We need the complete foot-brake unit for our new small automatic: pedal and bracket, vacuum booster, and a master cylinder for two separate circuits. We'll build 100,000 a year and want it at about €45 factory cost. Under the bonnet there's room for 270 mm across and 250 mm forward of the bulkhead, and the whole unit should stay under 6.5 kg. The bulkhead is 0.8 mm sheet with a 66 mm opening. Round it are four 11 mm holes for M8 on a 75 mm square, turned 8° clockwise as the driver sees it. It also has two M8 screws, one 46 mm right and 46 up from the opening's centre, the other 47 right and 40 down.

The driver's foot expects the pad 255 mm behind the bulkhead and 160 below that centre, give or take 15. Make it at least 90 mm wide, with no more than 140 mm of travel. It should start to move at 15 to 60 N, engine running or not. With the engine's full 80 kPa of vacuum I want 80 bar for no more than 350 N; with the engine off, at least 25 bar for 500 N. Each circuit needs 4.5 ml for a hard stop, even when the other one leaks, and a leak mustn't drain both. Somebody will stamp on it with 1,000 N at full boost, and nothing may yield.

It connects to M10 x 1 brake pipes, a 10 mm vacuum hose and the 12 V harness. The fluid is DOT 4, and our plant fills it at 3 bar. The car needs a stop-lamp signal, a separate pedal signal for the engine controller, and a low-fluid warning. Expect salt, dust and -30 to 90 °C.

---

## What the foot and the fluid ask for

Three cases size the unit.

- **Hard stop:** 80 bar for 350 N, and 4.5 ml into each circuit.
- **Engine off:** 25 bar for 500 N, by lever alone.
- **Stamp:** 1,000 N on the pad plus full vacuum.

The lever, the bore and the diaphragm have to be settled together, because each can rescue one case only by spoiling another.

## Lever, bore and diaphragm

The pad sits 303 mm from the pivot and the rod pin 82 mm, a ratio of 3.7 by radii. For a force square to the pad at rest, the levers are 272 and 81 mm, so the rod gets 3.35 times the foot. I use 3.35 for forces.

| Choice | Option | Result at the brief's limits |
|---|---|---|
| Lever | 5:1 | The rod's 33 mm becomes 166 mm at the pad; the limit is 140 |
| | **3.7:1** | 124 mm |
| Bore | 19 mm | 4.5 ml needs 17.7 mm per piston; the pad uses about 137 of 140 mm |
| | 25.4 mm | Engine off, 500 N gives about 25 bar, with nothing left for seal friction |
| | **22 mm** | 33 bar engine off; 16 mm per piston |
| Booster | 200 mm, one diaphragm | About 2.0 kN of thrust; 80 bar at 350 N needs 2.3 |
| | 200 mm, two diaphragms | A second chamber at least 32 mm deep takes the length past 250 mm, and adds parts |
| | **244 mm, one diaphragm** | 3.15 kN |

The diaphragm works at a mean radius of 112 mm: π × 112² × 0.08 MPa = 3,150 N. The cost aim also favours one diaphragm.

## Making the foot feel the brake

A rubber reaction disc, 24 mm across, lies between the valve body and the output rod. A 12 mm plunger touches its middle, so the foot carries a quarter of the output: (12/6)² = 4. A lever mechanism could do the same, but with more loose pieces.

At rest the poppet closes the air seat and stands 0.8 mm off the vacuum seat, so both chambers are at equal pressure. The plunger stands 1.15 mm off the disc. Since 1.15 exceeds 0.8, air enters before the foot feels reaction, and the output jumps in. That 0.35 mm is sensitive, so plungers are graded by length in 0.1 mm steps and matched to gauged valve bodies.

A steel fork, the key, ties plunger to valve body. It lands on a step in the shell's neck and sets the rest position. The poppet is moulded onto a steel washer, which keeps its face flat against the air's pressure.

## Keeping the vacuum in

The shells are 1.2 mm sheet, one rim rolled over the other. The rear flange leans back 30°, so rim and flange form a dovetail round the diaphragm's wedge-shaped bead. Steel rings, 2.5 mm thick, spread the stud loads. One stud serves all six places: it stands 22.8 mm out of the shell, enough for bulkhead, bracket and nut behind, or the cylinder's 10 mm flange and nut in front.

## Two circuits that fail separately

Two plain pistons slide through four seals held in the bore. Cross holes in each piston join its chamber to the reservoir at rest and pass the pressure seal after 1.85 mm. The front circuit then has (16 − 1.85) × 380 mm² = 5.4 ml left. If one circuit leaks, its piston bottoms and the other still has its stroke.

The stamp gives about 3,460 N through the rod at full stroke plus 3,150 N of boost, less 310 N of return spring: 166 bar on 380 mm². I rate the cylinder at 170 bar. At the seal grooves the wall is 4.5 mm and the hoop stress 64 MPa.

Baffles divide the reservoir, joined only over a sill at the seam. Welded through both halves, they also tie roof to floor against the 3 bar filling.

## Pedal and bracket

The arm is 8 mm plate on edge. At the pin, 1,000 N × 224 mm bends a section 32.7 mm deep, with a 12 mm hole 4.4 mm off its middle: about 220 MPa. The pivot pulls back on the bracket with 2.9 kN. The arm stands nearer the right cheek, which takes about 2.3 kN of it, so the 3 mm base plate is welded under that cheek's foot. A steel sleeve between the cheeks keeps the tightened bolt from pinching the hub.

The released pedal holds two switch plungers in; pressing it frees both.

## Materials and processes at 100,000 a year

| Pieces | Material | Process and what it asks |
|---|---|---|
| Shells, diaphragm plate, front stiffener | S355 | Deep drawn: one thickness, generous radii |
| Cheeks, base, rear stiffener, clevis, arm, foot plate | S355 | Stamped or blanked: holes clear of bends |
| Spring retainer, cage, keeper | DC01 | Drawn |
| Switch plate, seat ring | DC01 | Blanked |
| Striker | S235 | Blanked and bent |
| Hub, sleeve | S235, S355 | Sawn from tube: square ends |
| Key | C45, hardened | Blanked: rounded corners |
| Studs, rod pin, rod tip | 23MnB4 | Cold headed, threads and grooves rolled |
| Input and output rods | C10C | Cold headed, then finished by cutting |
| Plunger | C10C | Turned |
| Valve body | PBT-GF30 | Moulded: draft, even walls, slides |
| Cylinder body | A356-T6 | Gravity die cast, then machined |
| Pistons | 6061-T6 | Turned and drilled |
| Reservoir, neck, cap | PP | Moulded; reservoir and neck hot-plate welded |
| Diaphragm, poppet, seals, boot, pad | EPDM | Moulded |
| Reaction disc, air filter | NBR, foam | Die cut: even thickness |
| Guide ring, pin retainer | Acetal | Moulded |
| Springs | Spring steel | Coiled |

EPDM suits DOT 4. Bought in: switches, level switch and float, check valve, plain bushes, pivot bolt, nuts, washers, rod clip, O-rings, snap ring, shoulder screw and spring pin.

## Order of assembly

1. Bond the stiffeners to the shells; press in and stake the studs; fit the rear seal and check valve.
2. Stack filter, springs and poppet on the input rod; stake on the plunger.
3. Join this to valve body, plate and diaphragm; insert the key; add disc and output rod.
4. Add the main spring, close the shells and roll the rim. Set the output rod's screw tip to a gauge and fit the boot.
5. Build the cylinder, press on the reservoir and bolt it to the booster.
6. Bolt the pedal between the cheeks. In the car, set the bracket on the studs from the cabin, fit pin and nuts, and twist in the switches.

## Check against the brief

- **Width and length:** met, 244 mm of 270 and 221 mm of 250.
- **Mass:** met, 5.75 kg of 6.5.
- **Bulkhead:** partly met. All six fixings line up, but only the four studs take nuts. The two screws stand 14.6 and 15.3 mm from the nearest studs, and a 13 mm nut beside a 17.9 mm flange nut needs at least 15.45. They pass through the bracket without clamping it. This stays open: the buyer must say whether they have to clamp it. If so, the screws must stand further from the studs, or the nuts be narrower.
- **Pad:** met. It is 102 mm wide, where 90 is the least, and travels 124 mm of the 140 allowed. The geometry ignores the 0.8 mm bulkhead, which leaves the pad about 2 mm forward and 2 mm low, inside the 15 mm.
- **Starting force, engine running:** met. The rod spring's 130 N, less about 60 N from the poppet's spring and the air pressing on the valve, leaves 70 N, or 21 N at the pad.
- **Starting force, engine off:** met. The rod spring's 130 N, less 9 N from the poppet's spring, leaves 121 N, or 36 N at the pad. That moves it only its first 4 mm; to go on, the foot alone must push back return springs of 257 N, which needs about 77 N. If the buyer's 60 N covers that push too, those springs must come down to 201 N.
- **80 bar:** about 280 N before seal friction; to be tested.
- **Engine off, 500 N:** 33 bar before seal friction; to be tested.
- **Fluid per circuit:** met, 5.4 ml or more against 4.5. The reserve behind the baffles in a leak is to be tested.
- **Stamp:** to be tested. Estimated peaks are 312 MPa in the front shell and 265 in the right cheek's foot, against 355. The foot plate is the weakest, with an estimated yield from 1,130 N. The cylinder's rating depends on its T6 heat treatment.
- **3 bar filling, salt, dust and temperature:** to be tested.
- **Connections and signals:** met for the two M10 x 1 ports, the 10 mm hose stem and the separate 12 V stop-lamp, pedal and fluid-level switches. The brief doesn't name the harness plugs, so their fit to the switches' sockets has to be agreed.
- **Cost:** not costed; parts and assembly must be priced against the €45 before release. One diaphragm, pressed shells, a moulded valve body and a common stud serve it.

Not settled: the cap's thread overlaps by only 0.55 mm, and must be proved to hold when hot or be made deeper.

Accepted trade-offs: draft on the valve body's tail lets its play grow with stroke; the key lands without a damper; two bracket nuts need an offset spanner; and the cylinder takes three milling set-ups.

design.py (build123d, millimetres) builds the pieces and their assembly, and ends with product, the parts list, where each made piece names the folder of its shop programs. Its other words: bodies: what moves as one, the first standing still; joins: how the copies of a body hold; joints: a tree, each at 0 in the pose drawn; holds_by: the pair that keeps a setting, or hand, or load; lifted: off the floor for this move; stops: copies that meet at the end of a range; loops: pins that close a linkage; followers: pushed along until they touch; springs: their two ends; order: each copy with the way it comes from, and how far; show: about six seconds of the product at work; stands: false if it is held, hung or bolted down; mounted: what a wall, door or bench holds; comes_out: pulls right out; slings: cloth or cord fast to two bodies; part_of: the larger machine; yearly: how many are made in a year; spec: the ratings, loads, sizes and flows of such a product; tolerances: datums, sizes and fits that matter, by piece. Part 1 of 2:

FILE: design.py
"""Brake pedal with vacuum booster and tandem master cylinder."""
from math import acos, asin, atan2, cos, degrees, hypot, radians, sin, sqrt, tan

from build123d import *


# The unit's frame: x along the pivot, y forward along the booster's axis from its rear face, z up the bracket.
# Round pieces are drawn as (radius, station, fillet), their z being the unit's y.
TILT, ROLL = 11, 22.5
CANT = 8  # the bracket stands at this angle to studs and reservoir
STROKE = 32
M8, M8_CLEAR, POINT_R = 8, 9, 3.1  # studs and pivot bolt end in a plain pilot point

# Booster shells
SHEET = 1.2
RIM_R, RIM_Z, STEP_Z = 122, 47, 54.6
REAR_R, FRONT_R, LIP_R = 115, 117, 117.5
FLANGE_R, FLANGE_Z, FLANGE_SLOPE = 119.6, RIM_Z + SHEET, 30  # the rear shell's flange leans back, so that the rim is a dovetail round the diaphragm's bead
FLANGE_RISE = tan(radians(FLANGE_SLOPE))
BEAD_R, BEAD_HEEL_R, BEAD_SQUEEZE = 120.5, 117.3, 0.4  # the squeeze on each face
NECK_BORE_R, NECK_R, NECK_Z, STOP_R, STOP_Z = 21, 24.5, -20, 30.5, -8.5
FRONT_Z, FLAT_R, SHOULDER_Z, PILOT_R, PILOT_L, RECESS = 112, 51, 85, 18, 8, 2.3
FRONT_SLOPE = degrees(atan2(FRONT_Z - SHOULDER_Z, FRONT_R - FLAT_R))
REAR_SHELL = [(NECK_BORE_R, NECK_Z), (NECK_R, NECK_Z, 2.7), (NECK_R, STOP_Z, 1.5), (STOP_R, STOP_Z, 2.7), (STOP_R, 0, 2.5),
              (70, 0, 10), (81, 6, 10), (REAR_R, 23, 9), (REAR_R, FLANGE_Z + (FLANGE_R - REAR_R) * FLANGE_RISE, 1.5), (FLANGE_R, FLANGE_Z)]
FRONT_SHELL = [(PILOT_R + 0.2, FRONT_Z - RECESS), (22.4, FRONT_Z - RECESS, 1.5), (25, FRONT_Z, 2.7), (FLAT_R, FRONT_Z, 12),
               (FRONT_R, SHOULDER_Z, 14), (FRONT_R, STEP_Z, 1.2), (RIM_R, STEP_Z, 2.4)]
STIFFENER_T, REAR_STIFFENER, FRONT_STIFFENER_R = 2.5, (82, 134), 68  # rings that spread the studs' load over the shells
FRONT_STIFFENER = [(30.6, 0), (FLAT_R - 0.2, 0, 12 - SHEET), (FLAT_R - 0.2 + 30, -30 * tan(radians(FRONT_SLOPE)))]
STUD_SQUARE, STUD_SPAN, STUD_L, STUD_SEAT, STUD_HEAD, STUD_HEAD_H, STUD_BLANK = 75, 80, 26.5, 9, 15, 2.5, 7.2
STAKE_D, STAKE_H, STAKE_L, STAKE_BORE = 10, 1, 1.7, 8.2  # a hollow punch swages STAKE_L of the stud's seat down into a collar on the shell
STAKE_CLEAR, STAKE_SINK = 11, 12  # room for that collar in the bracket's base and the cylinder's flange
STUD_GRIP, STUD_THREAD_END = STIFFENER_T + SHEET, STUD_L - 2.5
STUD_SEAT_R, STUD_SEAT_END = STUD_SEAT / 2 + 0.04, STUD_GRIP + STAKE_L
REAR_STUDS = [(x * STUD_SQUARE / 2, y * STUD_SQUARE / 2) for x in (-1, 1) for y in (-1, 1)]
FRONT_STUDS = [(x * STUD_SPAN / 2, 0) for x in (-1, 1)]
STUD = [(0, -STUD_HEAD_H), (STUD_HEAD / 2, -STUD_HEAD_H, 1), (STUD_HEAD / 2, 0), (STUD_SEAT_R, 0), (STUD_SEAT_R, STUD_SEAT_END), (STAKE_BORE / 2, STUD_SEAT_END),
        (STUD_BLANK / 2, STUD_SEAT_END + 0.8), (STUD_BLANK / 2, STUD_SEAT_END + 1), (M8 / 2, STUD_SEAT_END + 1.4), (M8 / 2, STUD_THREAD_END - 0.8), (POINT_R, STUD_THREAD_END), (POINT_R, STUD_L, 0.5), (0, STUD_L)]
STAKE = [(STUD_SEAT_R, STUD_GRIP), (STAKE_D / 2, STUD_GRIP), (STAKE_D / 2, STUD_GRIP + STAKE_H - 0.6), (STAKE_D / 2 - 0.6, STUD_GRIP + STAKE_H), (STAKE_BORE / 2, STUD_GRIP + STAKE_H)]
CHECK_R, CHECK_TURN, CHECK_HOLE, CHECK_STEM = 88, -20, 20, 14
BOOT_WALL, BOOT_FOLDS, BOOT_PITCH, BOOT_R, BOOT_STRETCH, BOOT_VENT = 0.8, 3, 12, (20.5, 25), 0.7, 1.5  # 11 long at full stroke, 5.6 solid

# Power piston
PLATE_Z, SKIRT_R, SKIN = 7.2, 108, 1
TAIL_R, TAIL_END_R, TAIL_Z, TAIL_BORE, TAIL_FILLET = 19.1, 18.45, -62, 15.5, 1.2
BOOT_GROOVE_R, BOOT_GROOVE = 17.7, (TAIL_Z + 1.3, TAIL_Z + 2.9)
PLATE = [(TAIL_R + TAIL_FILLET, PLATE_Z), (25, PLATE_Z, 8), (SKIRT_R, 32, 6), (SKIRT_R, 51.5)]
BASE_R, BASE_RIM_Z, BASE_Z, GATE_FLAT = 31, 10.6, 13, 30
HOOP_R, HOOP_Z = (16.2, 20.6), 23  # a ring on the flange's front, which takes the plate's thrust in hoop
SLOT_R, SLOT_W, PASSAGES, POCKETS = 14.1, 3.4, ((90, 270), 52), ((27, 153, 207, 333), 30)  # where the slots lie, and their arc
DISC_R, DISC_Z, DISC_T, DISC_GAP = 12, 19, 4, 0.05  # the gap a side, which the rubber doesn't enter at 14 MPa
TIP_R, GUIDE_R, GROOVE_R = 6, 8, 4.2  # boost ratio (DISC_R / TIP_R) ** 2 = 4
KEY_Z, KEY_T, KEY_W, KEY_R, KEY_SLOT, KEY_BARB = STOP_Z + SHEET, 3.5, 18, 27.6, 10, 0.5
POPPET_Z, POPPET_R, POPPET_T, RING_Z, RING_T = -20, 14.5, 2.5, -32.5, 1.5
VACUUM_GAP, VALVE_TRAVEL = 0.8, 1.15  # their difference sets the jump-in; plungers are graded by length in steps of 0.1, and matched to the gauged valve body
ROD_R, BALL_Z, BALL_PLAY, CLIP_Z, CLEVIS_Z = 4, POPPET_Z, 0.1, -53.6, -65
PLUNGER_TIP, TIP_L, PLUNGER_GROOVE = DISC_Z - VALVE_TRAVEL, 3.6, (KEY_Z - 2.8, KEY_Z + KEY_T)
SOCKET_R, COLLAR_R, AIR_SEAT_R, WAIST_R, COLLAR_TURN = ROD_R + BALL_PLAY, 5.1, 8.5, 7, 43
SOCKET_APEX = BALL_Z + ROD_R / sin(radians(70))
ROD_NECK_R, ROD_NECK_Z, CLIP_R, CLIP_T, CLIP_GROOVE = 2.6, BALL_Z - 5.5, 3.5, 0.9, 0.95
RING_R, RING_BORE, RING_VENT, RING_VENT_R = TAIL_BORE - 0.1, 11.5, 3, 11.6
CUP_R, CUP_Z, PUSH_R, PUSH_END, PUSH_AF, PUSH_HEX_L = 14, 26.5, 6, 76, 10, 12
M6, PUSH_THREAD, PUSH_DRILL = 6, 17, (5, 21)
OUTPUT_ROD = [(0, DISC_Z + DISC_T), (DISC_R, DISC_Z + DISC_T), (DISC_R, DISC_Z - 2.7), (DISC_R + 0.3, DISC_Z - 3), (CUP_R, DISC_Z - 3), (CUP_R, CUP_Z, 1), (PUSH_R, CUP_Z, 1), (PUSH_R, PUSH_END), (0, PUSH_END)]
PUSH_Z, DOME_R = 86, 6  # the tip is set within 2.5 either way on the closed booster, gauged from its front face, by a socket inside the one that holds the rod
SCREW_AF, SCREW_HEAD_R, SCREW_HEAD_H, SCREW_L, SCREW_BLANK = 8, 4.7, 6, 16, 5.35
RETAINER_T, RETAINER_Z, FILTER_T, FILTER_D, VENTS = 1, CUP_Z + 0.8, 4, 34, 6
RETAINER = [(PUSH_R + 0.3, RETAINER_Z), (22, RETAINER_Z, 2), (23, BASE_Z, 3), (BASE_R, BASE_Z)]
RETAINER_VENT, RETAINER_VENT_R = 5, 16.5
BEARING, BEARING_R = (-17, -11.5), 21.2
WASHER_M12, WASHER_M8 = (13, 24, 2.5), (8.4, 16, 1.6)  # ISO 7089

# Springs: wire, outside diameter, active coils, free length, fitted length
POCKET, PISTON_GAP, CAGE_T = 26, STROKE / 2, 0.5
MAIN_SPRING = (4, 60, 4.5, 162, FRONT_Z - SHEET - BASE_Z - RETAINER_T)
POPPET_SPRING = (1, 20, 2, 20, POPPET_Z - POPPET_T - WASHER_M12[2] - RING_Z)
ROD_SPRING = (2, 16, 4, 27, RING_Z - RING_T - CLIP_Z - WASHER_M8[2])
PRIMARY_SPRING = (1.8, 16, 9, 59, POCKET + PISTON_GAP - CAGE_T)  # the stronger, and caged: it sets where the secondary piston rests
SECONDARY_SPRING = (1.8, 16, 9, 54, POCKET + PISTON_GAP)

# Master cylinder, measured from its mouth
MOUTH_Z = FRONT_Z - PILOT_L
BORE_R, RELIEF_R, BODY_R, BODY_L, FLANGE_T, FLANGE_H = 11, 11.8, 19, 117, 10, 30
FLANGE = [(-STUD_SPAN / 2 - 26, 0, 11), (0, -FLANGE_H, 27), (STUD_SPAN / 2 + 26, 0, 11), (0, FLANGE_H, 27)]
GLAND_R, GLAND_W, SEAL_H = 14.5, 4.5, 4
GLANDS = [7.5, 31, 73, 86]
PRIMARY_NOSE, SECONDARY_L, PISTON_R, POCKET_R, LEAD_IN = 38.5, 39, 10.97, 8.5, (0.9, 2.5)
PORTS, PORT_D, PORT_BACK, SEAL_HEEL = 6, 1.5, 8.2, 0.4  # the ports have passed the cups' heels after 1.85 of stroke
SECONDARY_NOSE = PRIMARY_NOSE + PISTON_GAP + SECONDARY_L
PRIMARY_L = PRIMARY_NOSE + STROKE + 1
SEAT_D, SEAT_SLOPE = 16, 31
SEAT_DEPTH = PUSH_Z - DOME_R + DOME_R / cos(radians(SEAT_SLOPE)) - (MOUTH_Z + PRIMARY_NOSE - PRIMARY_L)
M5, SHOULDER_D, SHOULDER_L, SHOULDER_THREAD = 5, 6, 20, (-2.4, -9.5)  # ISO 7379
CAGE_R, CAGE_L, CAGE_THREAD, CAGE_DRILL = 5.8, POCKET + PISTON_GAP - SHOULDER_L + CAGE_T, 12, (4.2, 16)
CAGE = [(SHOULDER_D / 2 + 0.2, -CAGE_L), (CAGE_R, -CAGE_L, 1), (CAGE_R, -CAGE_T, 0.6), (8, -CAGE_T)]
BORE_L = SECONDARY_NOSE + PISTON_GAP
RELIEFS, REFILL_R, REFILLS = [(20, 30), (35, 70), (79, 85), (90, 104)], 11.05, [(z - 2, z + 1) for z in GLANDS[1::2]]  # fluid passes the land behind each pressure cup
BORE_GROOVES = sorted([*((z, z + GLAND_W, GLAND_R) for z in GLANDS), *((*span, RELIEF_R) for span in RELIEFS), *((*span, REFILL_R) for span in REFILLS)])
SNAP_D, SNAP_WIRE, SNAP_GAP, SNAP_Z, SNAP_GROOVE = 30, 2, 9, 2.2, 2.2  # DIN 7993 B30
KEEPER_T, KEEPER_R, KEEPER_Z = 0.8, 12.3, SNAP_Z + SNAP_WIRE / 2
KEEPER_SEAT, KEEPER_FLOOR = KEEPER_Z + KEEPER_T + 0.1, PRIMARY_NOSE - PRIMARY_L - KEEPER_T
KEEPER = [(SEAT_D / 2 + 0.5, KEEPER_FLOOR), (KEEPER_R, KEEPER_FLOOR, 1.8), (KEEPER_R, KEEPER_Z, 0.8), (SNAP_D / 2 - 0.15, KEEPER_Z)]
INLETS, FEEDS, FEED_D, BOSS_R, BOSS_H, SOCKET_D, SOCKET_H = [33, 76], [27.5, 81.5], 4, 13.5, 29, 17, 10
OUTLETS, OUTLET_R, OUTLET_H, OUTLET_DEPTH, OUTLET_D = [50, 99], 10, 27, 8, 3  # M10 x 1 brake pipe ports
LUG_AT, LUG_W, LUG_H, LUG_PIN, LUG_PIN_L = sum(INLETS) / 2, 15, 24, 4, 24
CAST_DRAFT, SPOT_D, GATE_FACE, DRILLED_D = 2, 19, 1.5, 21.7

# Reservoir, upright on the cylinder but for cap and neck
TANK_X, TANK_Y, TANK_R, TANK_WALL = (-24, 64), (117, 194), 16, 2.5
TANK_FLOOR, TANK_SEAM, TANK_TOP = 32, 44, 86
BAFFLE_T, DIVIDER_Y, SILL_X, SILL_Y = 1.5, MOUTH_Z + LUG_AT, (14, 26), 148  # the circuits' rooms meet only over a sill in the middle of the tank
BAFFLES = [((TANK_X[0], DIVIDER_Y), (SILL_X[0], DIVIDER_Y)), ((SILL_X[1], DIVIDER_Y), (TANK_X[1], DIVIDER_Y)), *(((x, SILL_Y), (x, DIVIDER_Y)) for x in SILL_X),
           *(((sum(SILL_X) / 2, a), (sum(SILL_X) / 2, b)) for a, b in ((TANK_Y[0], SILL_Y - 9), (DIVIDER_Y + 9, TANK_Y[1])))]
SPIGOT_R, LEVEL_AT, LEVEL_R, LEVEL_GLAND = 5.5, (-2, 141), 12, 1.6
FLOAT_Z, FLOAT_H, FLOAT_TRAVEL = -48, 14, 4  # it warns 4 above the sill, 80 ml under a full tank
FILLER_AT, FILLER_YAW, FILLER_LEAN, FILLER_R, FILLER_BORE_R, FILLER_H = (42, 180, 67), 25, 55, 16, 13.7, 17
CAP_R, CAP_H, CAP_RIBS, CAP_SEAL_D, CAP_SEAL_T, CAP_SEAL_DISH, CAP_SEAL_SLIT = 21, 12, 12, 34.5, 1.5, 4, 6
CAP_PITCH, CAP_THREAD_Z, CAP_TURN = 3, 1.5, 540
CAP_Z = FILLER_H + CAP_SEAL_T - 0.3 + 2 - CAP_H  # screwed down on its seal

# Bracket, as (y, z, fillet)
CHEEK_T, CHEEK_BEND, LEFT_LIP, RIGHT_LIP = 3, 4, 10, 7.5
PIVOT_Y, PIVOT_Z, PIVOT_HOLE, NOSE_R = -76, 81, 8.4, 18
MOUNT_T, MOUNT = 3, [(-66, -58, 8), (57, -58, 8), (57, 57, 6), (-66, 57, 8)]  # the base under both feet, as (x, z, fillet)
BOLT_L, BOLT_THREAD = 112, (82, 106)
CHEEK_PIVOT = (PIVOT_Y + MOUNT_T, PIVOT_Z)  # a cheek is measured from its foot
LEFT_X, RIGHT_X, LEFT_FOOT, RIGHT_FOOT, FOOT_Z = -69, 16, 48, 43, -60
TOP_FACING, LEFT_FACING, RIGHT_FACING = 60, 162, 182  # where the flanges face, from +y
OPENING_R, EMBOSS_R, EMBOSS_H, WINDOW_Y = 33, 43, 4, -67
LEFT_TRIM = [(1, LEFT_FOOT), (-10, LEFT_FOOT, 8), (-75, LEFT_LIP, 20), (-140, LEFT_LIP)]  # the flanges' edges, as (y, height, fillet)
RIGHT_TRIM = [(1, RIGHT_FOOT), (-8, RIGHT_FOOT, 8), (-73, RIGHT_LIP, 20), (-140, RIGHT_LIP)]
RIGHT_NOTCH = [(-9, RIGHT_FOOT + 1), (-25, 12, 8), (-77, RIGHT_LIP + 0.5), (-77, RIGHT_LIP + 4)]
LEFT_HOLE = (-49, 32, 30)
WINDOW = [(-5, -29), (-5, 29), (WINDOW_Y, 26, 16), (WINDOW_Y, -26, 16)]
FIXINGS = [(46, 46), (47, -40)]  # (x, z) of the bulkhead's screws
SWITCH_T, SWITCH_HOLE = 2, 16
LAMP_TWIST, CRUISE_TWIST, LAMP_PAWL, CRUISE_PAWL, PAWL_D = -30, 30, 16, -16, 3  # each turns away from the other to unlock
LAMP_AT, CRUISE_AT, TAB_HOLE = (-22.5, -113), (-50, -81), (-13, -129)  # on the switch plate, from the pivot
SMALL_HOLES = [TAB_HOLE, *((x, y + pawl) for (x, y), pawl in ((LAMP_AT, LAMP_PAWL), (CRUISE_AT, CRUISE_PAWL)))]
SWITCH_PLATE = [(LEFT_X, -122.5, 1), (-31, -122.5, 2), (-31, -138, 6), (-6, -138, 6), (-6, -89, 6), (-35, -89, 4), (-35, -63.5, 6), (LEFT_X, -63.5, 3)]
SWITCH_REACH, SWITCH_TRAVEL = 22, 5
LAMP_PLAN = [(-13, -13, 12), (13, -13, 12), (13, 21, 4), (-11, 21, 4)]
CRUISE_PLAN = [(-12, -12, 11), (13, -12, 11), (13, 26, 6), (-12, 26, 3)]

# Pedal; the arm's outline is flat, as (y, z, fillet)
ARM_T, ARM_BEND_Z, ARM_BEND, ARM_BEND_R = 8, -105, 4.5, 16
PIN_Y, PIN_D, PIN_GROOVE = -88, 10, 8.8
HUB_D, HUB_BORE, SLEEVE_D, END_PLAY = 20, 16, 13.9, 0.4  # sleeve and bushes
SLEEVE_L = RIGHT_X - LEFT_X - CHEEK_T
HUB_L = SLEEVE_L - 2 * (1 + END_PLAY)
PIVOT_BUSH, PIN_BUSH = (14, HUB_BORE, 12, 22), (PIN_D, 12, 10, 18)  # bore, outside, length, flange
CLEVIS_T, CLEVIS_BEND, CLEVIS_GAP, CLEVIS_W, CLEVIS_HOLE = 3.5, 2.8, 11, 20, PIN_D + 0.1
PIN_GRIP = CLEVIS_GAP + 2 * CLEVIS_T + 0.4
PIN_L, PIN_R = PIN_GRIP + 4.4, PIN_D / 2 - 0.04
ROD_PIN = [(0, -3), (7, -3, 0.8), (7, 0), (PIN_R, 0), (PIN_R, PIN_GRIP + 0.2), (PIN_GROOVE / 2, PIN_GRIP + 0.2), (PIN_GROOVE / 2, PIN_GRIP + 2.6), (PIN_R, PIN_GRIP + 2.6),
           (PIN_R, PIN_L - 1), (PIN_R - 0.7, PIN_L), (0, PIN_L)]
STRIKER_T, STRIKER_BEND_Y, STRIKER_BEND = 2.5, 58, 5
STRIKER = [(38, 10, 1.5), (38, 70, 3), (57, 70, 4), (57, 92, 4), (31, 121, 4), (12.5, 121, 4), (12.5, 10, 1.5)]
STRIKER_HOLE = (26, 19, 7)
PAD_AT, PAD_SLOPE = (5.5, -257.5, -161.2), 27  # the middle of its face
PAD_W, PAD_H, PAD_CORNER, PAD_BULGE, PAD_T, PAD_CROWN, PAD_WALL, PAD_LIP = 102, 70, 15, 3, 3, 200, 2.5, 2
GROOVES, GROOVE_PITCH, FOOT_T = 16, 5, 4  # foot plate

LOW, HIGH = (Align.CENTER, Align.CENTER, Align.MIN), (Align.CENTER, Align.CENTER, Align.MAX)
POSE = Pos(0, 0, RIM_R * cos(radians(TILT)) + (STEP_Z - 2) * sin(radians(TILT))) * Rot(-TILT, -ROLL, 0)
FLIP = Rot(180, 0, 0)
UPRIGHT = Rot(0, CANT, 0)
AXIAL = UPRIGHT * Plane((0, 0, 0), x_dir=(-1, 0, 0), z_dir=(0, 1, 0)).location
PAD = Pos(PAD_AT) * Rot(PAD_SLOPE, 0, 0)
CROWN = Pos(0, 0, -PAD_CROWN) * Rot(0, 90, 0)
SWITCHES = Pos(0, PIVOT_Y, PIVOT_Z) * Rot(LEFT_FACING - 90, 0, 0) * Pos(0, 0, NOSE_R + SWITCH_T)
ON_CONE = Rot(0, 0, CHECK_TURN) * Pos(CHECK_R, 0, FRONT_Z - (CHECK_R - FLAT_R) * tan(radians(FRONT_SLOPE))) * Rot(0, FRONT_SLOPE, 0) * Rot(0, 0, 90)
FILLER = Pos(FILLER_AT) * Rot(0, 0, -FILLER_YAW) * Rot(-FILLER_LEAN, 0, 0)


def radii(corners):
    return [c[2] if len(c) > 2 else 0 for c in corners]


def outline(*corners):
    """The face within corners (x, y) or (x, y, fillet)."""
    with BuildSketch() as face:
        with BuildLine():
            FilletPolyline([c[:2] for c in corners], radius=radii(corners), close=True)
        make_face()
    return face.sketch


def wall(corners, thickness):
    """The section of a sheet that lies left of the line through corners, or right of it if thickness is negative."""
    with BuildSketch() as face:
        with BuildLine():
            FilletPolyline([c[:2] for c in corners], radius=radii(corners[1:-1]))
            offset(amount=abs(thickness), side=Side.LEFT if thickness > 0 else Side.RIGHT)
        make_face()
    return face.sketch


def allowance(angle, radius, thickness):
    """The flat length that a bend takes up."""
    return radians(abs(angle)) * (radius + thickness * (0.38 if radius <= thickness else 0.43))


def folded(flat, y, angle, radius, thickness):
    """A flat piece on z = 0, with what lies below y bent up by angle."""
    half = allowance(angle, radius, thickness) / 2
    hinge, move = Axis((0, y + half, thickness + radius), (-1, 0, 0)), Pos(0, 2 * half)
    fixed, free = flat.split(Plane.ZX.offset(y + half)), flat.split(Plane.ZX.offset(y - half), Keep.BOTTOM)
    with BuildPart() as bent:
        add(fixed)
        loft([fixed.faces().sort_by(Axis.Y)[0], (move * free.faces().sort_by(Axis.Y)[-1]).rotate(hinge, angle)])
        add((move * free).rotate(hinge, angle))
    return bent.part


def make_ring(bore, outside, height):
    with BuildPart() as ring:
        Cylinder(outside / 2, height, align=LOW)
        Hole(bore / 2)
    return ring.part


def make_spring(wire, outside, coils, free, fitted):
    return make_ring(outside - 2 * wire, outside, fitted)


# Booster

def make_rear_shell():
    with BuildPart() as shell:
        with BuildSketch(Plane.XZ):
            add(wall(REAR_SHELL, SHEET))
            Rectangle(2 * FLANGE_R, 2 * STEP_Z, mode=Mode.INTERSECT)  # trimmed along the axis
        revolve()
        with Locations(REAR_STUDS):
            Hole(STUD_SEAT / 2)
    return shell.part

def make_front_shell(rim=((RIM_R, RIM_Z, 2.4), (LIP_R, RIM_Z))):
    with BuildPart() as shell:
        with BuildSketch(Plane.XZ):
            add(wall([*FRONT_SHELL, *rim], -SHEET))  # the rim is rolled over the rear shell's flange
        revolve()
        with Locations(FRONT_STUDS):
            Hole(STUD_SEAT / 2)
        with Locations(ON_CONE):
            Hole(CHECK_HOLE / 2, 5)
    return shell.part


def make_rear_stiffener():
    with BuildPart() as ring:
        add(make_ring(*REAR_STIFFENER, STIFFENER_T))
        with Locations(REAR_STUDS):
            Hole(STUD_SEAT / 2)
    return ring.part


def make_front_stiffener():
    with BuildPart() as ring:
        with BuildSketch(Plane.XZ):  # dished to lie on the shell; its bore centres the main spring
            add(wall(FRONT_STIFFENER, -STIFFENER_T))
            Rectangle(2 * FRONT_STIFFENER_R, 50, mode=Mode.INTERSECT)
        revolve()
        with Locations(FRONT_STUDS):
            Hole(STUD_SEAT / 2)
    return ring.part


def make_stud(staked=True):
    """Staked, it grips stiffener and shell between its head and its collar."""
    with BuildPart() as stud:
        with BuildSketch(Plane.XZ):  # the seat is knurled
            add(outline(*STUD[:4], *(STAKE if staked else STUD[4:5]), *STUD[5:]))
        revolve()
    return stud.part


def make_diaphragm_plate():
    with BuildPart() as plate:
        with BuildSketch(Plane.XZ):
            add(wall(PLATE, SHEET))
        revolve()
    return plate.part


def make_diaphragm():
    outer, fold, front = FRONT_R - SHEET, STEP_Z + 4.5, STEP_Z - SHEET + BEAD_SQUEEZE
    heel, toe = (FLANGE_Z + (FLANGE_R - r) * FLANGE_RISE + (SHEET - BEAD_SQUEEZE) / cos(radians(FLANGE_SLOPE)) for r in (BEAD_HEEL_R, BEAD_R))
    with BuildPart() as diaphragm:
        with BuildSketch(Plane.XZ):
            add(wall([(21, PLATE_Z), *PLATE[1:-1], (SKIRT_R, fold, 3.8), (outer, fold, 3.8), (outer, front - 1)], -SKIN))
            add(outline((outer - SKIN, heel + 0.6), (BEAD_HEEL_R, heel), (BEAD_R, toe, 0.8), (BEAD_R, front, 1.5), (outer - SKIN, front)))  # wedge bead, trapped in the rim; it centres the shells
            add(outline((TAIL_R - 0.7, KEY_Z + KEY_T, 0.5), (21.5, KEY_Z + KEY_T, 0.5), (22.5, PLATE_Z), (TAIL_R - 0.7, PLATE_Z, 0.5)))  # collar, tight on the valve body between key and plate
        revolve()
    return diaphragm.part


def valve_body_window(length):
    """The key's tunnel, which also leads air to the rear chamber."""
    return Solid.make_box(length, KEY_W + 0.3, KEY_T + 0.2, Plane((-length / 2, -KEY_W / 2 - 0.15, KEY_Z - 0.2)))


def make_valve_body():
    seat, front, groove, (inner, outer) = POPPET_Z + VACUUM_GAP, PLATE_Z + SHEET, KEY_Z - 3, HOOP_R
    with BuildPart() as body:
        with BuildSketch(Plane.XZ):
            add(outline((TIP_R, DISC_Z), (DISC_R - DISC_GAP, DISC_Z), (DISC_R - DISC_GAP, BASE_Z), (inner, BASE_Z), (inner + 0.15, HOOP_Z, 0.8), (outer - 0.3, HOOP_Z, 0.8), (outer, BASE_Z, 1.2),
                        (BASE_R - 0.05, BASE_Z), (BASE_R, BASE_RIM_Z), (23.6, front), (TAIL_R, front, TAIL_FILLET),
                        (TAIL_END_R, TAIL_Z, 0.8), (TAIL_BORE + 0.3, TAIL_Z), (TAIL_BORE, RING_Z), (POPPET_R + 0.1, RING_Z), (POPPET_R - 0.15, groove), (12.2, groove),
                        (11.8, seat, 0.5), (10.2, seat, 0.5),  # vacuum seat
                        (10, KEY_Z + KEY_T), (GUIDE_R + 0.2, KEY_Z + KEY_T), (GUIDE_R, DISC_Z - 3), (TIP_R + 0.4, DISC_Z - 3), (TIP_R, DISC_Z - 2.6)))
        revolve()
        for (angles, arc), floor in ((PASSAGES, groove), (POCKETS, KEY_Z + KEY_T + 2.5)):  # vacuum passages, and pockets that even the wall
            with BuildSketch(Plane.XY.offset(BASE_Z)):
                for angle in angles:
                    SlotArc(Edge.make_circle(SLOT_R, start_angle=angle - arc / 2, end_angle=angle + arc / 2), SLOT_W)
            extrude(amount=floor - BASE_Z, taper=0.6, mode=Mode.SUBTRACT)
        add(valve_body_window(2 * BASE_R), mode=Mode.SUBTRACT)
        with Locations((0, 0, BOOT_GROOVE[0])):  # the groove that holds the boot's bead
            add(make_ring(2 * BOOT_GROOVE_R, 2 * TAIL_R, BOOT_GROOVE[1] - BOOT_GROOVE[0]), mode=Mode.SUBTRACT)
        split(bisect_by=Plane.ZX.offset(GATE_FLAT), keep=Keep.BOTTOM)  # a flat on the flange's rim sinks the gate
    return body.part


def key_outline():
    """A sprung fork: its legs close by 0.35 in the tunnel, and have 0.8 of room beside the plunger."""
    half, slot, barb = KEY_W / 2, KEY_SLOT / 2, TAIL_R - 2.2
    side = [(-KEY_R, 4, 2), (-KEY_R + 2.6, half + 2, 1), (-barb, half + 2, 0.5), (-barb, half), (barb, half), (barb, half + KEY_BARB), (barb + 2, half + KEY_BARB),
            (KEY_R - 1.6, half - 0.5, 1), (KEY_R - 0.3, slot, 1), (-22, slot, 4)]
    return side + [(c[0], -c[1], *c[2:]) for c in reversed(side)]


def make_key():
    with BuildPart() as key:
        with BuildSketch():
            add(outline(*key_outline()))
        extrude(amount=KEY_T)
    return key.part


def make_plunger(collar=None):
    """collar: the height of the collar before it is staked over the rod's ball."""
    guide, tip, (back, front) = GUIDE_R - 0.1, TIP_R - DISC_GAP, PLUNGER_GROOVE
    with BuildPart() as plunger:
        with BuildSketch(Plane.XZ):
            add(outline((0, PLUNGER_TIP), (tip - 0.1, PLUNGER_TIP), (tip, PLUNGER_TIP - 0.1), (tip, PLUNGER_TIP - TIP_L), (guide - 0.2, PLUNGER_TIP - TIP_L), (guide, PLUNGER_TIP - TIP_L - 0.2),
                        (guide, front), (GROOVE_R, front), (GROOVE_R, back), (WAIST_R, back), (WAIST_R, POPPET_Z + 2), (AIR_SEAT_R, POPPET_Z + 2), (AIR_SEAT_R, POPPET_Z),
                        (SOCKET_R, POPPET_Z), (SOCKET_R, SOCKET_APEX - SOCKET_R / tan(radians(70))), (0, SOCKET_APEX)))
            if collar:
                add(outline((SOCKET_R, POPPET_Z), (SOCKET_R, POPPET_Z - collar), (COLLAR_R, POPPET_Z - collar), (COLLAR_R, POPPET_Z)))
            else:
                with BuildLine():
                    CenterArc((0, BALL_Z), (SOCKET_R + COLLAR_R) / 2, 0, -COLLAR_TURN)
                trace(line_width=COLLAR_R - SOCKET_R)
        revolve()
    return plunger.part


def make_input_rod():
    with BuildPart() as rod:
        with BuildSketch(Plane.XZ):
            add(outline((0, BALL_Z), (ROD_NECK_R, BALL_Z), (ROD_NECK_R, ROD_NECK_Z, 1), (ROD_R, ROD_NECK_Z - 3), (ROD_R, CLIP_Z), (CLIP_R, CLIP_Z), (CLIP_R, CLIP_Z - CLIP_GROOVE),
                        (ROD_R, CLIP_Z - CLIP_GROOVE), (ROD_R, CLEVIS_Z), (0, CLEVIS_Z)))
        revolve()
        with Locations((0, 0, BALL_Z)):
            Sphere(ROD_R)
        fillet(rod.edges().filter_by(GeomType.CIRCLE).filter_by(lambda e: abs(e.radius - ROD_NECK_R) < 0.01).sort_by(Axis.Z)[-1], 1)
    return rod.part


def make_clevis():
    outer, bend = CLEVIS_GAP / 2 + CLEVIS_T, CLEVIS_BEND + CLEVIS_T
    with BuildPart() as clevis:
        with BuildSketch(Plane.XZ):
            add(wall([(-outer, CLEVIS_Z - PIN_Y + CLEVIS_W), (-outer, 0, bend), (outer, 0, bend), (outer, CLEVIS_Z - PIN_Y + CLEVIS_W)], CLEVIS_T))
        extrude(amount=CLEVIS_W / 2, both=True)
        with BuildSketch(Plane.YZ):
            with Locations((0, CLEVIS_Z - PIN_Y)):
                SlotCenterPoint((0, -20), (0, 0), CLEVIS_W)
                Circle(CLEVIS_HOLE / 2, mode=Mode.SUBTRACT)
        extrude(amount=outer, both=True, mode=Mode.INTERSECT)
    return clevis.part


def make_poppet():
    back, washer = -POPPET_T, WASHER_M12[1] / 2
    with BuildPart() as poppet:
        with BuildSketch(Plane.XZ):  # the face meets both seats, the lip slides in the valve body
            add(outline((7, 0), (13.4, 0, 0.6), (13.5, -5.5), (POPPET_R + 0.35, -8.5), (13.6, -9), (washer, -5.5), (washer, back), (7, back)))
        revolve()
    return poppet.part


def make_seat_ring():
    with BuildPart() as ring:
        add(make_ring(RING_BORE, 2 * RING_R, RING_T))
        with PolarLocations(RING_VENT_R, VENTS):
            Hole(RING_VENT / 2)
    return ring.part


def make_filter():
    return make_ring(2 * ROD_R, FILTER_D, FILTER_T)


def make_reaction_disc():  # 80 Shore A, fitted with silicone grease
    with BuildPart() as disc:
        Cylinder(DISC_R, DISC_T, align=LOW)
    return disc.part


def make_output_rod():
    with BuildPart() as rod:
        with BuildSketch(Plane.XZ):
            add(outline(*OUTPUT_ROD))
        revolve()
        with BuildSketch(Plane.XY.offset(PUSH_END)):  # a socket holds it here while the tip is set
            Circle(PUSH_R + 1)
            RegularPolygon(PUSH_AF / 2, 6, major_radius=False, mode=Mode.SUBTRACT)
        extrude(amount=-PUSH_HEX_L, mode=Mode.SUBTRACT)
        with Locations((0, 0, PUSH_END)):
            CounterBoreHole(PUSH_DRILL[0] / 2, M6 / 2, PUSH_THREAD, PUSH_DRILL[1])
    return rod.part


def make_rod_tip():
    """The adjusting screw, stiff in its thread by a nylon patch."""
    r, blank, side = M6 / 2, SCREW_BLANK / 2, SCREW_HEAD_H - DOME_R + sqrt(DOME_R ** 2 - SCREW_HEAD_R ** 2)
    with BuildPart() as tip:
        with BuildSketch(Plane.XZ):
            with BuildLine():
                Polyline((0, SCREW_HEAD_H), (0, -SCREW_L), (r - 0.6, -SCREW_L), (r, 0.6 - SCREW_L), (r, -1.4), (blank, -1), (blank, 0), (SCREW_HEAD_R, 0), (SCREW_HEAD_R, side))
                RadiusArc((0, SCREW_HEAD_H), (SCREW_HEAD_R, side), DOME_R)
            make_face()
        revolve()
        with BuildSketch():
            RegularPolygon(SCREW_AF / 2, 6, major_radius=False)
        extrude(amount=SCREW_L, both=True, mode=Mode.INTERSECT)
    return tip.part


def make_spring_retainer():
    with BuildPart() as retainer:
        with BuildSketch(Plane.XZ):
            add(wall(RETAINER, RETAINER_T))
        revolve()
        with PolarLocations(RETAINER_VENT_R, VENTS):
            Hole(RETAINER_VENT / 2)
    return retainer.part


def make_rear_seal():
    outer, floor, lip = NECK_R - SHEET + 0.3, NECK_Z + SHEET, TAIL_END_R - 0.6
    back, front = BEARING
    with BuildPart() as seal:
        with BuildSketch(Plane.XZ):  # it straddles the neck's edge and holds the guide ring; the air outside presses its lip home
            add(outline((20, front + 1.3), (outer, front + 1), (outer, floor, 1.5), (NECK_BORE_R + 0.1, floor), (NECK_BORE_R + 0.1, NECK_Z), (22.6, NECK_Z), (21.8, NECK_Z - 1.6), (20.8, NECK_Z - 2),
                        (lip + 1.2, NECK_Z - 4), (lip, NECK_Z - 3.2), (19.7, NECK_Z - 0.5), (19.7, back), (BEARING_R, back), (BEARING_R, front), (20, front)))
        revolve()
    return seal.part


def make_guide_ring():
    with BuildPart() as ring:
        with BuildSketch(Plane.XZ):
            add(outline((TAIL_R, BEARING[0]), (BEARING_R + 0.1, BEARING[0], 0.5), (BEARING_R + 0.2, BEARING[1]), (TAIL_R - 0.05, BEARING[1])))
        revolve()
        split(bisect_by=Plane.YZ.offset(BEARING_R - 0.6), keep=Keep.BOTTOM)  # a flat sinks the gate
    return ring.part


def make_boot(vented=True):
    cuff, bead, (back, front) = NECK_R - BOOT_STRETCH, BOOT_GROOVE_R - 0.4, BOOT_GROOVE  # both are stretched on
    folds = [(BOOT_R[k % 2], NECK_Z - (k + 1) * BOOT_PITCH / 2, 1.4 if k % 2 == 0 else 0.8) for k in range(2 * BOOT_FOLDS)]
    with BuildPart() as boot:
        with BuildSketch(Plane.XZ):  # the last fold leaves the very end of the valve body, and the others stack round its bead
            add(wall([(NECK_R, STOP_Z - 2), (NECK_R, NECK_Z - 0.5, 1), *folds, (TAIL_END_R + 0.5, TAIL_Z, 0.5), (14, TAIL_Z)], BOOT_WALL))
            add(outline((cuff, STOP_Z - 2), (NECK_R + 1.4, STOP_Z - 2), (NECK_R + 1.4, STOP_Z - 7), (NECK_R + 0.5, STOP_Z - 8), (cuff, STOP_Z - 7)))
            add(outline((bead, front - 0.1, 0.4), (TAIL_END_R + 1, front - 0.1), (TAIL_END_R + 2.2, back), (TAIL_END_R + 0.8, TAIL_Z - 0.2), (TAIL_END_R, TAIL_Z - 0.2), (TAIL_END_R, back + 0.1), (bead, back + 0.1, 0.4)))
        revolve()
        if vented:
            with Locations(Pos(0, 0, folds[-1][1]) * Rot(0, 90, 0)):
                Hole(BOOT_VENT / 2)
    return boot.part


def make_check_grommet():
    with BuildPart() as grommet:
        with BuildSketch(Plane.XZ):
            inner, neck = CHECK_STEM / 2 - 0.3, CHECK_HOLE / 2 + 0.3
            add(outline((inner, 2.5), (12.5, 2.5, 1), (12.5, 0), (neck, 0), (neck, -SHEET), (11.2, -SHEET), (9.5, -5), (inner, -5)))
        revolve()
    return grommet.part


def make_check_valve():  # for a 10 mm vacuum hose
    stem = CHECK_STEM / 2
    with BuildPart() as valve:
        with BuildSketch(Plane.XZ):
            add(outline((0, 18), (13, 18, 3), (13, 2.5), (stem, 2.5), (stem, -5), (stem + 0.8, -5), (stem - 1, -9), (3.5, -9), (3.5, 14), (0, 14)))
        revolve()
        with BuildSketch():
            add(outline((10, 0), (10, 5), (28, 5), (28, 5.8), (35, 4.6), (35, 0)))
        add(Pos(0, 0, 10) * revolve(axis=Axis.X, mode=Mode.PRIVATE))
        with Locations(Pos(0, 0, 10) * Rot(0, 90, 0)):
            Cylinder(3.5, 35, align=LOW, mode=Mode.SUBTRACT)
    return valve.part


# Master cylinder


def cylinder_flange(stock=0):
    """The flange, with draft on its front, and on its back if that has stock."""
    back, face, rise = PILOT_L - stock, PILOT_L + FLANGE_T, FLANGE_H * tan(radians(CAST_DRAFT))
    with BuildPart() as flange:
        with BuildSketch():
            add(outline(*FLANGE))
        extrude(amount=face + rise)
        with BuildSketch(Plane.YZ):
            add(outline((-FLANGE_H, back), *([(0, back - rise)] if stock else []), (FLANGE_H, back), (FLANGE_H, face), (0, face + rise), (-FLANGE_H, face)))
        extrude(amount=STUD_SPAN, both=True, mode=Mode.INTERSECT)
    return flange.part


def cylinder_casting():
    """The body's outside: the inlets point along +y, the outlets along +x."""
    with BuildPart() as casting:
        with BuildSketch(Plane.XZ):
            add(outline((0, 0), (PILOT_R - 1, 0), (PILOT_R, 1), (PILOT_R, PILOT_L), (BODY_R, PILOT_L), (BODY_R, BODY_L - 1, 4), (0, BODY_L)))
        revolve()
        with BuildSketch(Plane.YZ):
            with Locations([(0, z) for z in OUTLETS]):
                Circle(OUTLET_R)
        extrude(amount=OUTLET_H)
        fillet(casting.edges(Select.NEW), 2)
        with BuildSketch(Plane.ZX) as bosses:
            with Locations([(z, 0) for z in INLETS]):
                Circle(BOSS_R)
            with Locations((LUG_AT, 0)):
                Rectangle(INLETS[1] - INLETS[0], LUG_W)
            fillet(bosses.vertices().filter_by(lambda v: abs(v.Y) > 1), 3)
        extrude(amount=BOSS_H, taper=CAST_DRAFT)
        fillet(casting.edges(Select.NEW), 2)
        add(cylinder_flange())
        fillet(casting.edges(Select.NEW).filter_by_position(Axis.Z, PILOT_L + 1, BODY_L), 1.5)
    return casting.part


def make_cylinder_body():
    with BuildPart() as body:
        add(cylinder_casting())
        with BuildSketch(Plane.XZ):
            add(outline((0, 0), (SNAP_D / 2, 0), (SNAP_D / 2, KEEPER_SEAT), (BORE_R + 0.6, KEEPER_SEAT), (BORE_R, KEEPER_SEAT + 1.5), (BORE_R, BORE_L - 0.5), (DRILLED_D / 2, BORE_L - 0.5),
                        (DRILLED_D / 2, BORE_L), (0, BORE_L)))
            for start, end, radius in [(SNAP_Z - SNAP_WIRE / 2, SNAP_Z - SNAP_WIRE / 2 + SNAP_GROOVE, (SNAP_D + SNAP_WIRE) / 2), *BORE_GROOVES]:
                add(outline((0, start), (radius, start), (radius, end), (0, end)))
        revolve(mode=Mode.SUBTRACT)
        with Locations([(*p, PILOT_L + FLANGE_T + 2) for p in FRONT_STUDS]):
            CounterBoreHole(M8_CLEAR / 2, SPOT_D / 2, 2)
        with Locations([Pos(*p, PILOT_L) * FLIP for p in FRONT_STUDS]):
            CounterSinkHole(M8_CLEAR / 2, STAKE_SINK / 2, FLANGE_T, 90)
        with Locations((0, 0, BODY_L)):  # where the gate is faced off
            Hole(SPOT_D / 2, GATE_FACE)
        with Locations(Plane.ZX.offset(BOSS_H)):
            with Locations([(z, 0) for z in INLETS]):
                Hole(SOCKET_D / 2, SOCKET_H)
            with Locations([(z, 0) for z in FEEDS]):
                Hole(FEED_D / 2, BOSS_H)
        with Locations(Plane.YZ.offset(OUTLET_H)):
            with Locations([(0, z) for z in OUTLETS]):
                CounterBoreHole(OUTLET_D / 2, 5, OUTLET_DEPTH, OUTLET_H)
                Hole(4.5, OUTLET_DEPTH + 2)
            with Locations([(0, z, -OUTLET_DEPTH - 2) for z in OUTLETS]):  # seat for the pipe's flare
                Cone(0, 4.5, 4.5 / tan(radians(59)), align=HIGH, mode=Mode.SUBTRACT)
            with Locations((LUG_H, LUG_AT)):
                Hole(LUG_PIN / 2)
    return body.part

def make_cup_seal():
    inner, outer, middle = PISTON_R, GLAND_R, (PISTON_R + GLAND_R) / 2
    with BuildPart() as seal:
        with BuildSketch(Plane.XZ):  # the lips are drawn free; the inner one grips the piston from its heel on
            add(outline((inner + 0.1, 0), (outer - 0.1, 0), (outer + 0.35, SEAL_H - 0.4), (outer - 0.5, SEAL_H), (middle + 0.5, 2, 0.4), (middle - 0.5, 2, 0.4), (inner + 0.5, SEAL_H),
                        (inner - 0.35, SEAL_H - 0.4), (inner - 0.25, SEAL_HEEL)))
        revolve()
        with Locations((0, 0, SEAL_H)), PolarLocations(middle, 6):  # notches let fluid over the lips on the return stroke
            Box(6, 3, 0.6, mode=Mode.SUBTRACT)
    return seal.part


def make_piston(length):
    """A hollow plunger with its nose at z = 0."""
    with BuildPart() as piston:
        with BuildSketch(Plane.XZ):
            add(outline((0, 0), (PISTON_R - LEAD_IN[0], 0), (PISTON_R, -LEAD_IN[1]), (PISTON_R, 0.6 - length), (PISTON_R - 0.6, -length), (0, -length)))
        revolve()
        Hole(POCKET_R, POCKET)
        with Locations([Pos(0, 0, -PORT_BACK) * Rot(0, 0, k * 360 / PORTS) * Rot(0, 90, 0) for k in range(PORTS // 2)]):
            Hole(PORT_D / 2)  # ports to the reservoir, open at rest
    return piston.part


def make_primary_piston():
    seat, (drill, depth) = SEAT_DEPTH - PRIMARY_L, CAGE_DRILL
    with BuildPart() as piston:
        add(make_piston(PRIMARY_L))
        with BuildSketch(Plane.XZ):  # the cone centres the output rod's dome
            add(outline((0, -PRIMARY_L), (SEAT_D / 2, -PRIMARY_L), (SEAT_D / 2, seat - SEAT_D / 2 * tan(radians(SEAT_SLOPE))), (0, seat)))
        revolve(mode=Mode.SUBTRACT)
        with Locations((0, 0, -POCKET)):
            CounterBoreHole(drill / 2, M5 / 2, CAGE_THREAD, depth)
    return piston.part


def make_secondary_piston():
    return make_piston(SECONDARY_L)


def make_spring_cage():
    with BuildPart() as cage:
        with BuildSketch(Plane.XZ):
            add(wall(CAGE, CAGE_T))
        revolve()
    return cage.part


def make_piston_keeper():
    """The cup on whose floor the primary piston rests."""
    with BuildPart() as keeper:
        with BuildSketch(Plane.XZ):
            add(wall(KEEPER, KEEPER_T))
        revolve()
    return keeper.part


def make_reservoir_grommet():
    bore, outer, top = SPIGOT_R - 0.3, SOCKET_D / 2 + 0.3, TANK_FLOOR - BOSS_H
    with BuildPart() as grommet:
        with BuildSketch(Plane.XZ):
            add(outline((bore, top, 0.5), (11.5, top, 1), (11.5, 0), (outer, 0), (outer, 2 - SOCKET_H, 1), (bore, 2 - SOCKET_H)))
        revolve()
    return grommet.part


def tank_plan(inset):
    (x0, x1), (y0, y1) = TANK_X, TANK_Y
    r = TANK_R - inset
    return outline((x0 + inset, y0 + inset, r), (x1 - inset, y0 + inset, r), (x1 - inset, y1 - inset, r), (x0 + inset, y1 - inset, r))


def tank_half(z, edge, inset):
    """The outside of a half from the seam to z, or its inside."""
    with BuildPart() as half:
        with BuildSketch(Plane.XY.offset(TANK_SEAM)):
            add(tank_plan(inset))
        extrude(amount=abs(z - TANK_SEAM) - inset, dir=(0, 0, z - TANK_SEAM), taper=1.5)
        fillet(half.edges().group_by(Axis.Z)[-1 if z > TANK_SEAM else 0], edge - inset)
        if z > TANK_SEAM:
            split(bisect_by=Plane(FILLER * Pos(0, 0, -inset)), keep=Keep.BOTTOM)
    return half.part


def tank_room(z, baffles):
    """The inside of a half, less its baffles, which are welded to the other half's and tie roof to floor."""
    with BuildPart() as room:
        add(tank_half(z, 5, TANK_WALL))
        for (x0, y0), (x1, y1) in baffles:
            with BuildSketch(Plane.XY.offset(TANK_SEAM)):
                with Locations(((x0 + x1) / 2, (y0 + y1) / 2)):
                    Rectangle(x1 - x0 + BAFFLE_T, y1 - y0 + BAFFLE_T)
            extrude(amount=z - TANK_SEAM, taper=-0.55, mode=Mode.SUBTRACT)
    return room.part


def make_reservoir_base():
    spigots, lug = [(0, MOUTH_Z + z) for z in INLETS], MOUTH_Z + LUG_AT
    with BuildPart() as base:
        add(tank_half(TANK_FLOOR, 5, 0))
        with BuildSketch(Plane.XY.offset(TANK_SEAM)):
            add(tank_plan(-2))
        extrude(amount=-TANK_WALL)  # welding flange
        add(tank_room(TANK_FLOOR, [*BAFFLES, [(x, SILL_Y) for x in SILL_X]]), mode=Mode.SUBTRACT)
        with BuildSketch(Plane.XY.offset(TANK_FLOOR)):
            with Locations(spigots):
                Circle(SPIGOT_R + 0.1)
        extrude(amount=BOSS_H - SOCKET_H + 1.5 - TANK_FLOOR, taper=0.6)
        with BuildSketch(Plane.XY.offset(TANK_FLOOR)):
            with Locations([(side * (LUG_W / 2 + 1.4), lug) for side in (-1, 1)]):
                Rectangle(2.8, 12)
        extrude(amount=LUG_H - 4.5 - TANK_FLOOR, taper=1)
        with BuildSketch(Plane.XY.offset(TANK_FLOOR + TANK_WALL)):
            with Locations(spigots):
                Circle(SPIGOT_R - 1.7)
        extrude(amount=-15, taper=0.6, mode=Mode.SUBTRACT)
        with Locations(Pos(0, lug, LUG_H) * Rot(0, 90, 0)):
            Hole(LUG_PIN / 2 + 0.1)
    return base.part


def thread_ridge(root, crest, z, turns):
    """The ridge of the cap's moulded thread, which starts at z."""
    foot = 0.3 + abs(crest - root) / 2
    with BuildPart() as ridge:
        with BuildSketch(Plane.XZ):
            add(outline((root, z - foot), (crest, z - 0.3), (crest, z + 0.3), (root, z + foot)))
        sweep(path=Helix(CAP_PITCH, turns * CAP_PITCH, root, (0, 0, z)), is_frenet=True)
    return ridge.part


def make_filler_neck():
    with BuildPart() as neck:
        with BuildSketch(Plane.XZ):
            add(outline((FILLER_BORE_R + 0.3, 0), (FILLER_R + 2, 0), (FILLER_R + 2, 1.6), (FILLER_R, 3.5, 2), (FILLER_R, FILLER_H, 0.6), (FILLER_BORE_R, FILLER_H)))
        revolve()
        add(thread_ridge(FILLER_R - 0.2, FILLER_R + 0.9, CAP_Z + CAP_THREAD_Z + 0.95, 1.5))
    return neck.part


def make_reservoir_top():
    with BuildPart() as top:
        add(tank_half(TANK_TOP, 5, 0))
        with BuildSketch(Plane.XY.offset(TANK_SEAM)):
            add(tank_plan(-2))
        extrude(amount=TANK_WALL)  # welding flange
        add(tank_room(TANK_TOP, BAFFLES), mode=Mode.SUBTRACT)
        with BuildSketch(Plane(FILLER)):
            Circle(FILLER_R - 4)
        extrude(amount=5, dir=(0, 0, -1), mode=Mode.SUBTRACT)
        with Locations((*LEVEL_AT, TANK_TOP)):
            Hole(LEVEL_R, TANK_WALL)
    return top.part


def make_cap():
    bore, roof = FILLER_R + 1.1, CAP_H - 2
    with BuildPart() as cap:
        with BuildSketch(Plane.XZ):
            add(outline((0, CAP_H), (CAP_R - 2.3, CAP_H, 1.5), (CAP_R - 2, 2.5), (CAP_R, 2.5), (CAP_R + 0.05, 0), (bore + 0.15, 0), (bore - 0.05, roof, 0.5), (0, roof)))
        revolve()
        with BuildSketch():
            with PolarLocations(CAP_R - 1, CAP_RIBS):
                RectangleRounded(4.5, 2.6, 1)
        extrude(amount=CAP_H - 1.5, taper=1.5)
        add(thread_ridge(bore + 0.3, bore - 0.75, CAP_THREAD_Z, 1.25))
        with BuildSketch(Plane.XZ):  # the vent: from the seal's dish over its back and down through the thread
            add(outline((1, roof + 0.4), (-bore - 0.4, roof + 0.4), (-bore - 0.6, 0), (1, 0)))
        extrude(amount=0.5, both=True, mode=Mode.SUBTRACT)
    return cap.part


def make_cap_seal(slit=True):
    """A gasket with a dished diaphragm, which keeps fluid in and damp air out; its knife-cut slit opens only to a difference of pressure."""
    rim, dish = CAP_SEAL_D / 2, FILLER_BORE_R - 1.5
    with BuildPart() as seal:
        with BuildSketch(Plane.XZ):
            add(outline((rim, 0), (rim, CAP_SEAL_T), (dish - 0.6, CAP_SEAL_T, 1), (dish - 2, 1 - CAP_SEAL_DISH, 1), (0, 1 - CAP_SEAL_DISH), (0, -CAP_SEAL_DISH), (dish - 1.2, -CAP_SEAL_DISH, 2), (dish, 0, 0.5)))
        revolve()
        if slit:
            Box(CAP_SEAL_SLIT, 0.05, 3 * CAP_SEAL_DISH, mode=Mode.SUBTRACT)
    return seal.part


def make_level_switch():
    with BuildPart() as switch:
        with BuildSketch(Plane.XZ):
            add(outline((0, 3), (16.5, 3, 1), (16.5, 0), (LEVEL_R + 2.6, 0), (LEVEL_R + 2.6, LEVEL_GLAND), (LEVEL_R, LEVEL_GLAND), (LEVEL_R, -TANK_WALL), (LEVEL_R + 0.8, -TANK_WALL), (LEVEL_R - 1, -7), (8, -7), (8, FLOAT_Z + FLOAT_H + FLOAT_TRAVEL),
                        (4, FLOAT_Z + FLOAT_H + FLOAT_TRAVEL), (4, FLOAT_Z), (6, FLOAT_Z), (6, FLOAT_Z - 2), (0, FLOAT_Z - 2)))
        revolve()
        with Locations((0, 0, 3)):
            add(connector(14, 9, 8, 2, 1))
    return switch.part


def make_float():
    return make_ring(8.6, 22, FLOAT_H)


# Bracket

def tangent(facing, y=None, z=None):
    """The point at y or z on the cheek's edge that touches the nose and faces that way."""
    c, s, (py, pz) = cos(radians(facing)), sin(radians(facing)), CHEEK_PIVOT
    return (y, pz + (NOSE_R - c * (y - py)) / s) if z is None else (py + (NOSE_R - s * (z - pz)) / c, z)


def cheek_outline(facing, tip_z):
    middle, reach = radians(TOP_FACING + facing) / 2, NOSE_R / cos(radians(facing - TOP_FACING) / 2)
    nose = (CHEEK_PIVOT[0] + reach * cos(middle), CHEEK_PIVOT[1] + reach * sin(middle))
    return [(0, FOOT_Z, 9), (*tangent(TOP_FACING, y=0), 12), (*nose, NOSE_R), (*tangent(facing, z=tip_z), 10)]


LEFT_CHEEK, RIGHT_CHEEK = cheek_outline(LEFT_FACING, -32), cheek_outline(RIGHT_FACING, -64)


def tray(corners, inset, emboss=False):
    """The outside of a drawn cheek, or its inside."""
    with BuildPart() as body:
        with BuildSketch(Plane.XY.offset(inset)):
            add(outline(*corners))
            offset(amount=-inset)
        extrude(amount=60)
        fillet(body.edges().group_by(Axis.Z)[0], CHEEK_BEND + CHEEK_T - inset)
        if emboss:  # stiffens the foot round the booster's neck
            foot = EMBOSS_R + inset * tan(radians(15))
            with BuildSketch(Plane.XY.offset(-RIGHT_X)):
                add(outline((5, 0), (5, foot + (5 + inset) / tan(radians(30))), (-inset - EMBOSS_H, foot - EMBOSS_H / tan(radians(30)), 6 + inset), (-inset - EMBOSS_H, 0)))
            revolve(axis=Axis((0, 0, -RIGHT_X), (1, 0, 0)), mode=Mode.SUBTRACT)
    return body.part


BRACKET_STUDS = [(p.X, p.Z) for p in ((AXIAL * Pos(stud)).position for stud in REAR_STUDS)]


def foot_holes(web_x, fixings=()):
    """(y, z) in a cheek of the holes in its foot."""
    return [(z, x - web_x) for x, z in [*BRACKET_STUDS, *fixings] if x * web_x > 0]


def make_bracket_base():
    """It doubles the right cheek's foot, to which it is welded, and carries the left one in the same plane."""
    with BuildPart() as base:
        with BuildSketch():
            add(outline(*MOUNT))
        extrude(amount=MOUNT_T)
        Hole(OPENING_R)
        with Locations(BRACKET_STUDS):
            Hole(STAKE_CLEAR / 2)
        with Locations(FIXINGS):
            Hole(M8_CLEAR / 2)
    return base.part


def make_cheek(corners, trim, web_x, fixings=()):
    with BuildPart() as cheek:
        add(tray(corners, 0, web_x > 0))
        add(tray(corners, CHEEK_T, web_x > 0), mode=Mode.SUBTRACT)
        with BuildSketch(Plane.XZ):
            add(outline(*trim, (-140, -1), (1, -1)))
        extrude(amount=120, both=True, mode=Mode.INTERSECT)
        with Locations(CHEEK_PIVOT):
            Hole(PIVOT_HOLE / 2)
        with Locations(Plane.YZ):
            with Locations(foot_holes(web_x, fixings)):
                Hole(M8_CLEAR / 2, CHEEK_T + 1)
            with Locations((0, -web_x)):
                Hole(OPENING_R, 9)
    return cheek.part


def make_left_cheek():
    with BuildPart() as cheek:
        add(make_cheek(LEFT_CHEEK, LEFT_TRIM, LEFT_X))
        with Locations(LEFT_HOLE[:2]):
            Hole(LEFT_HOLE[2] / 2)
    return cheek.part
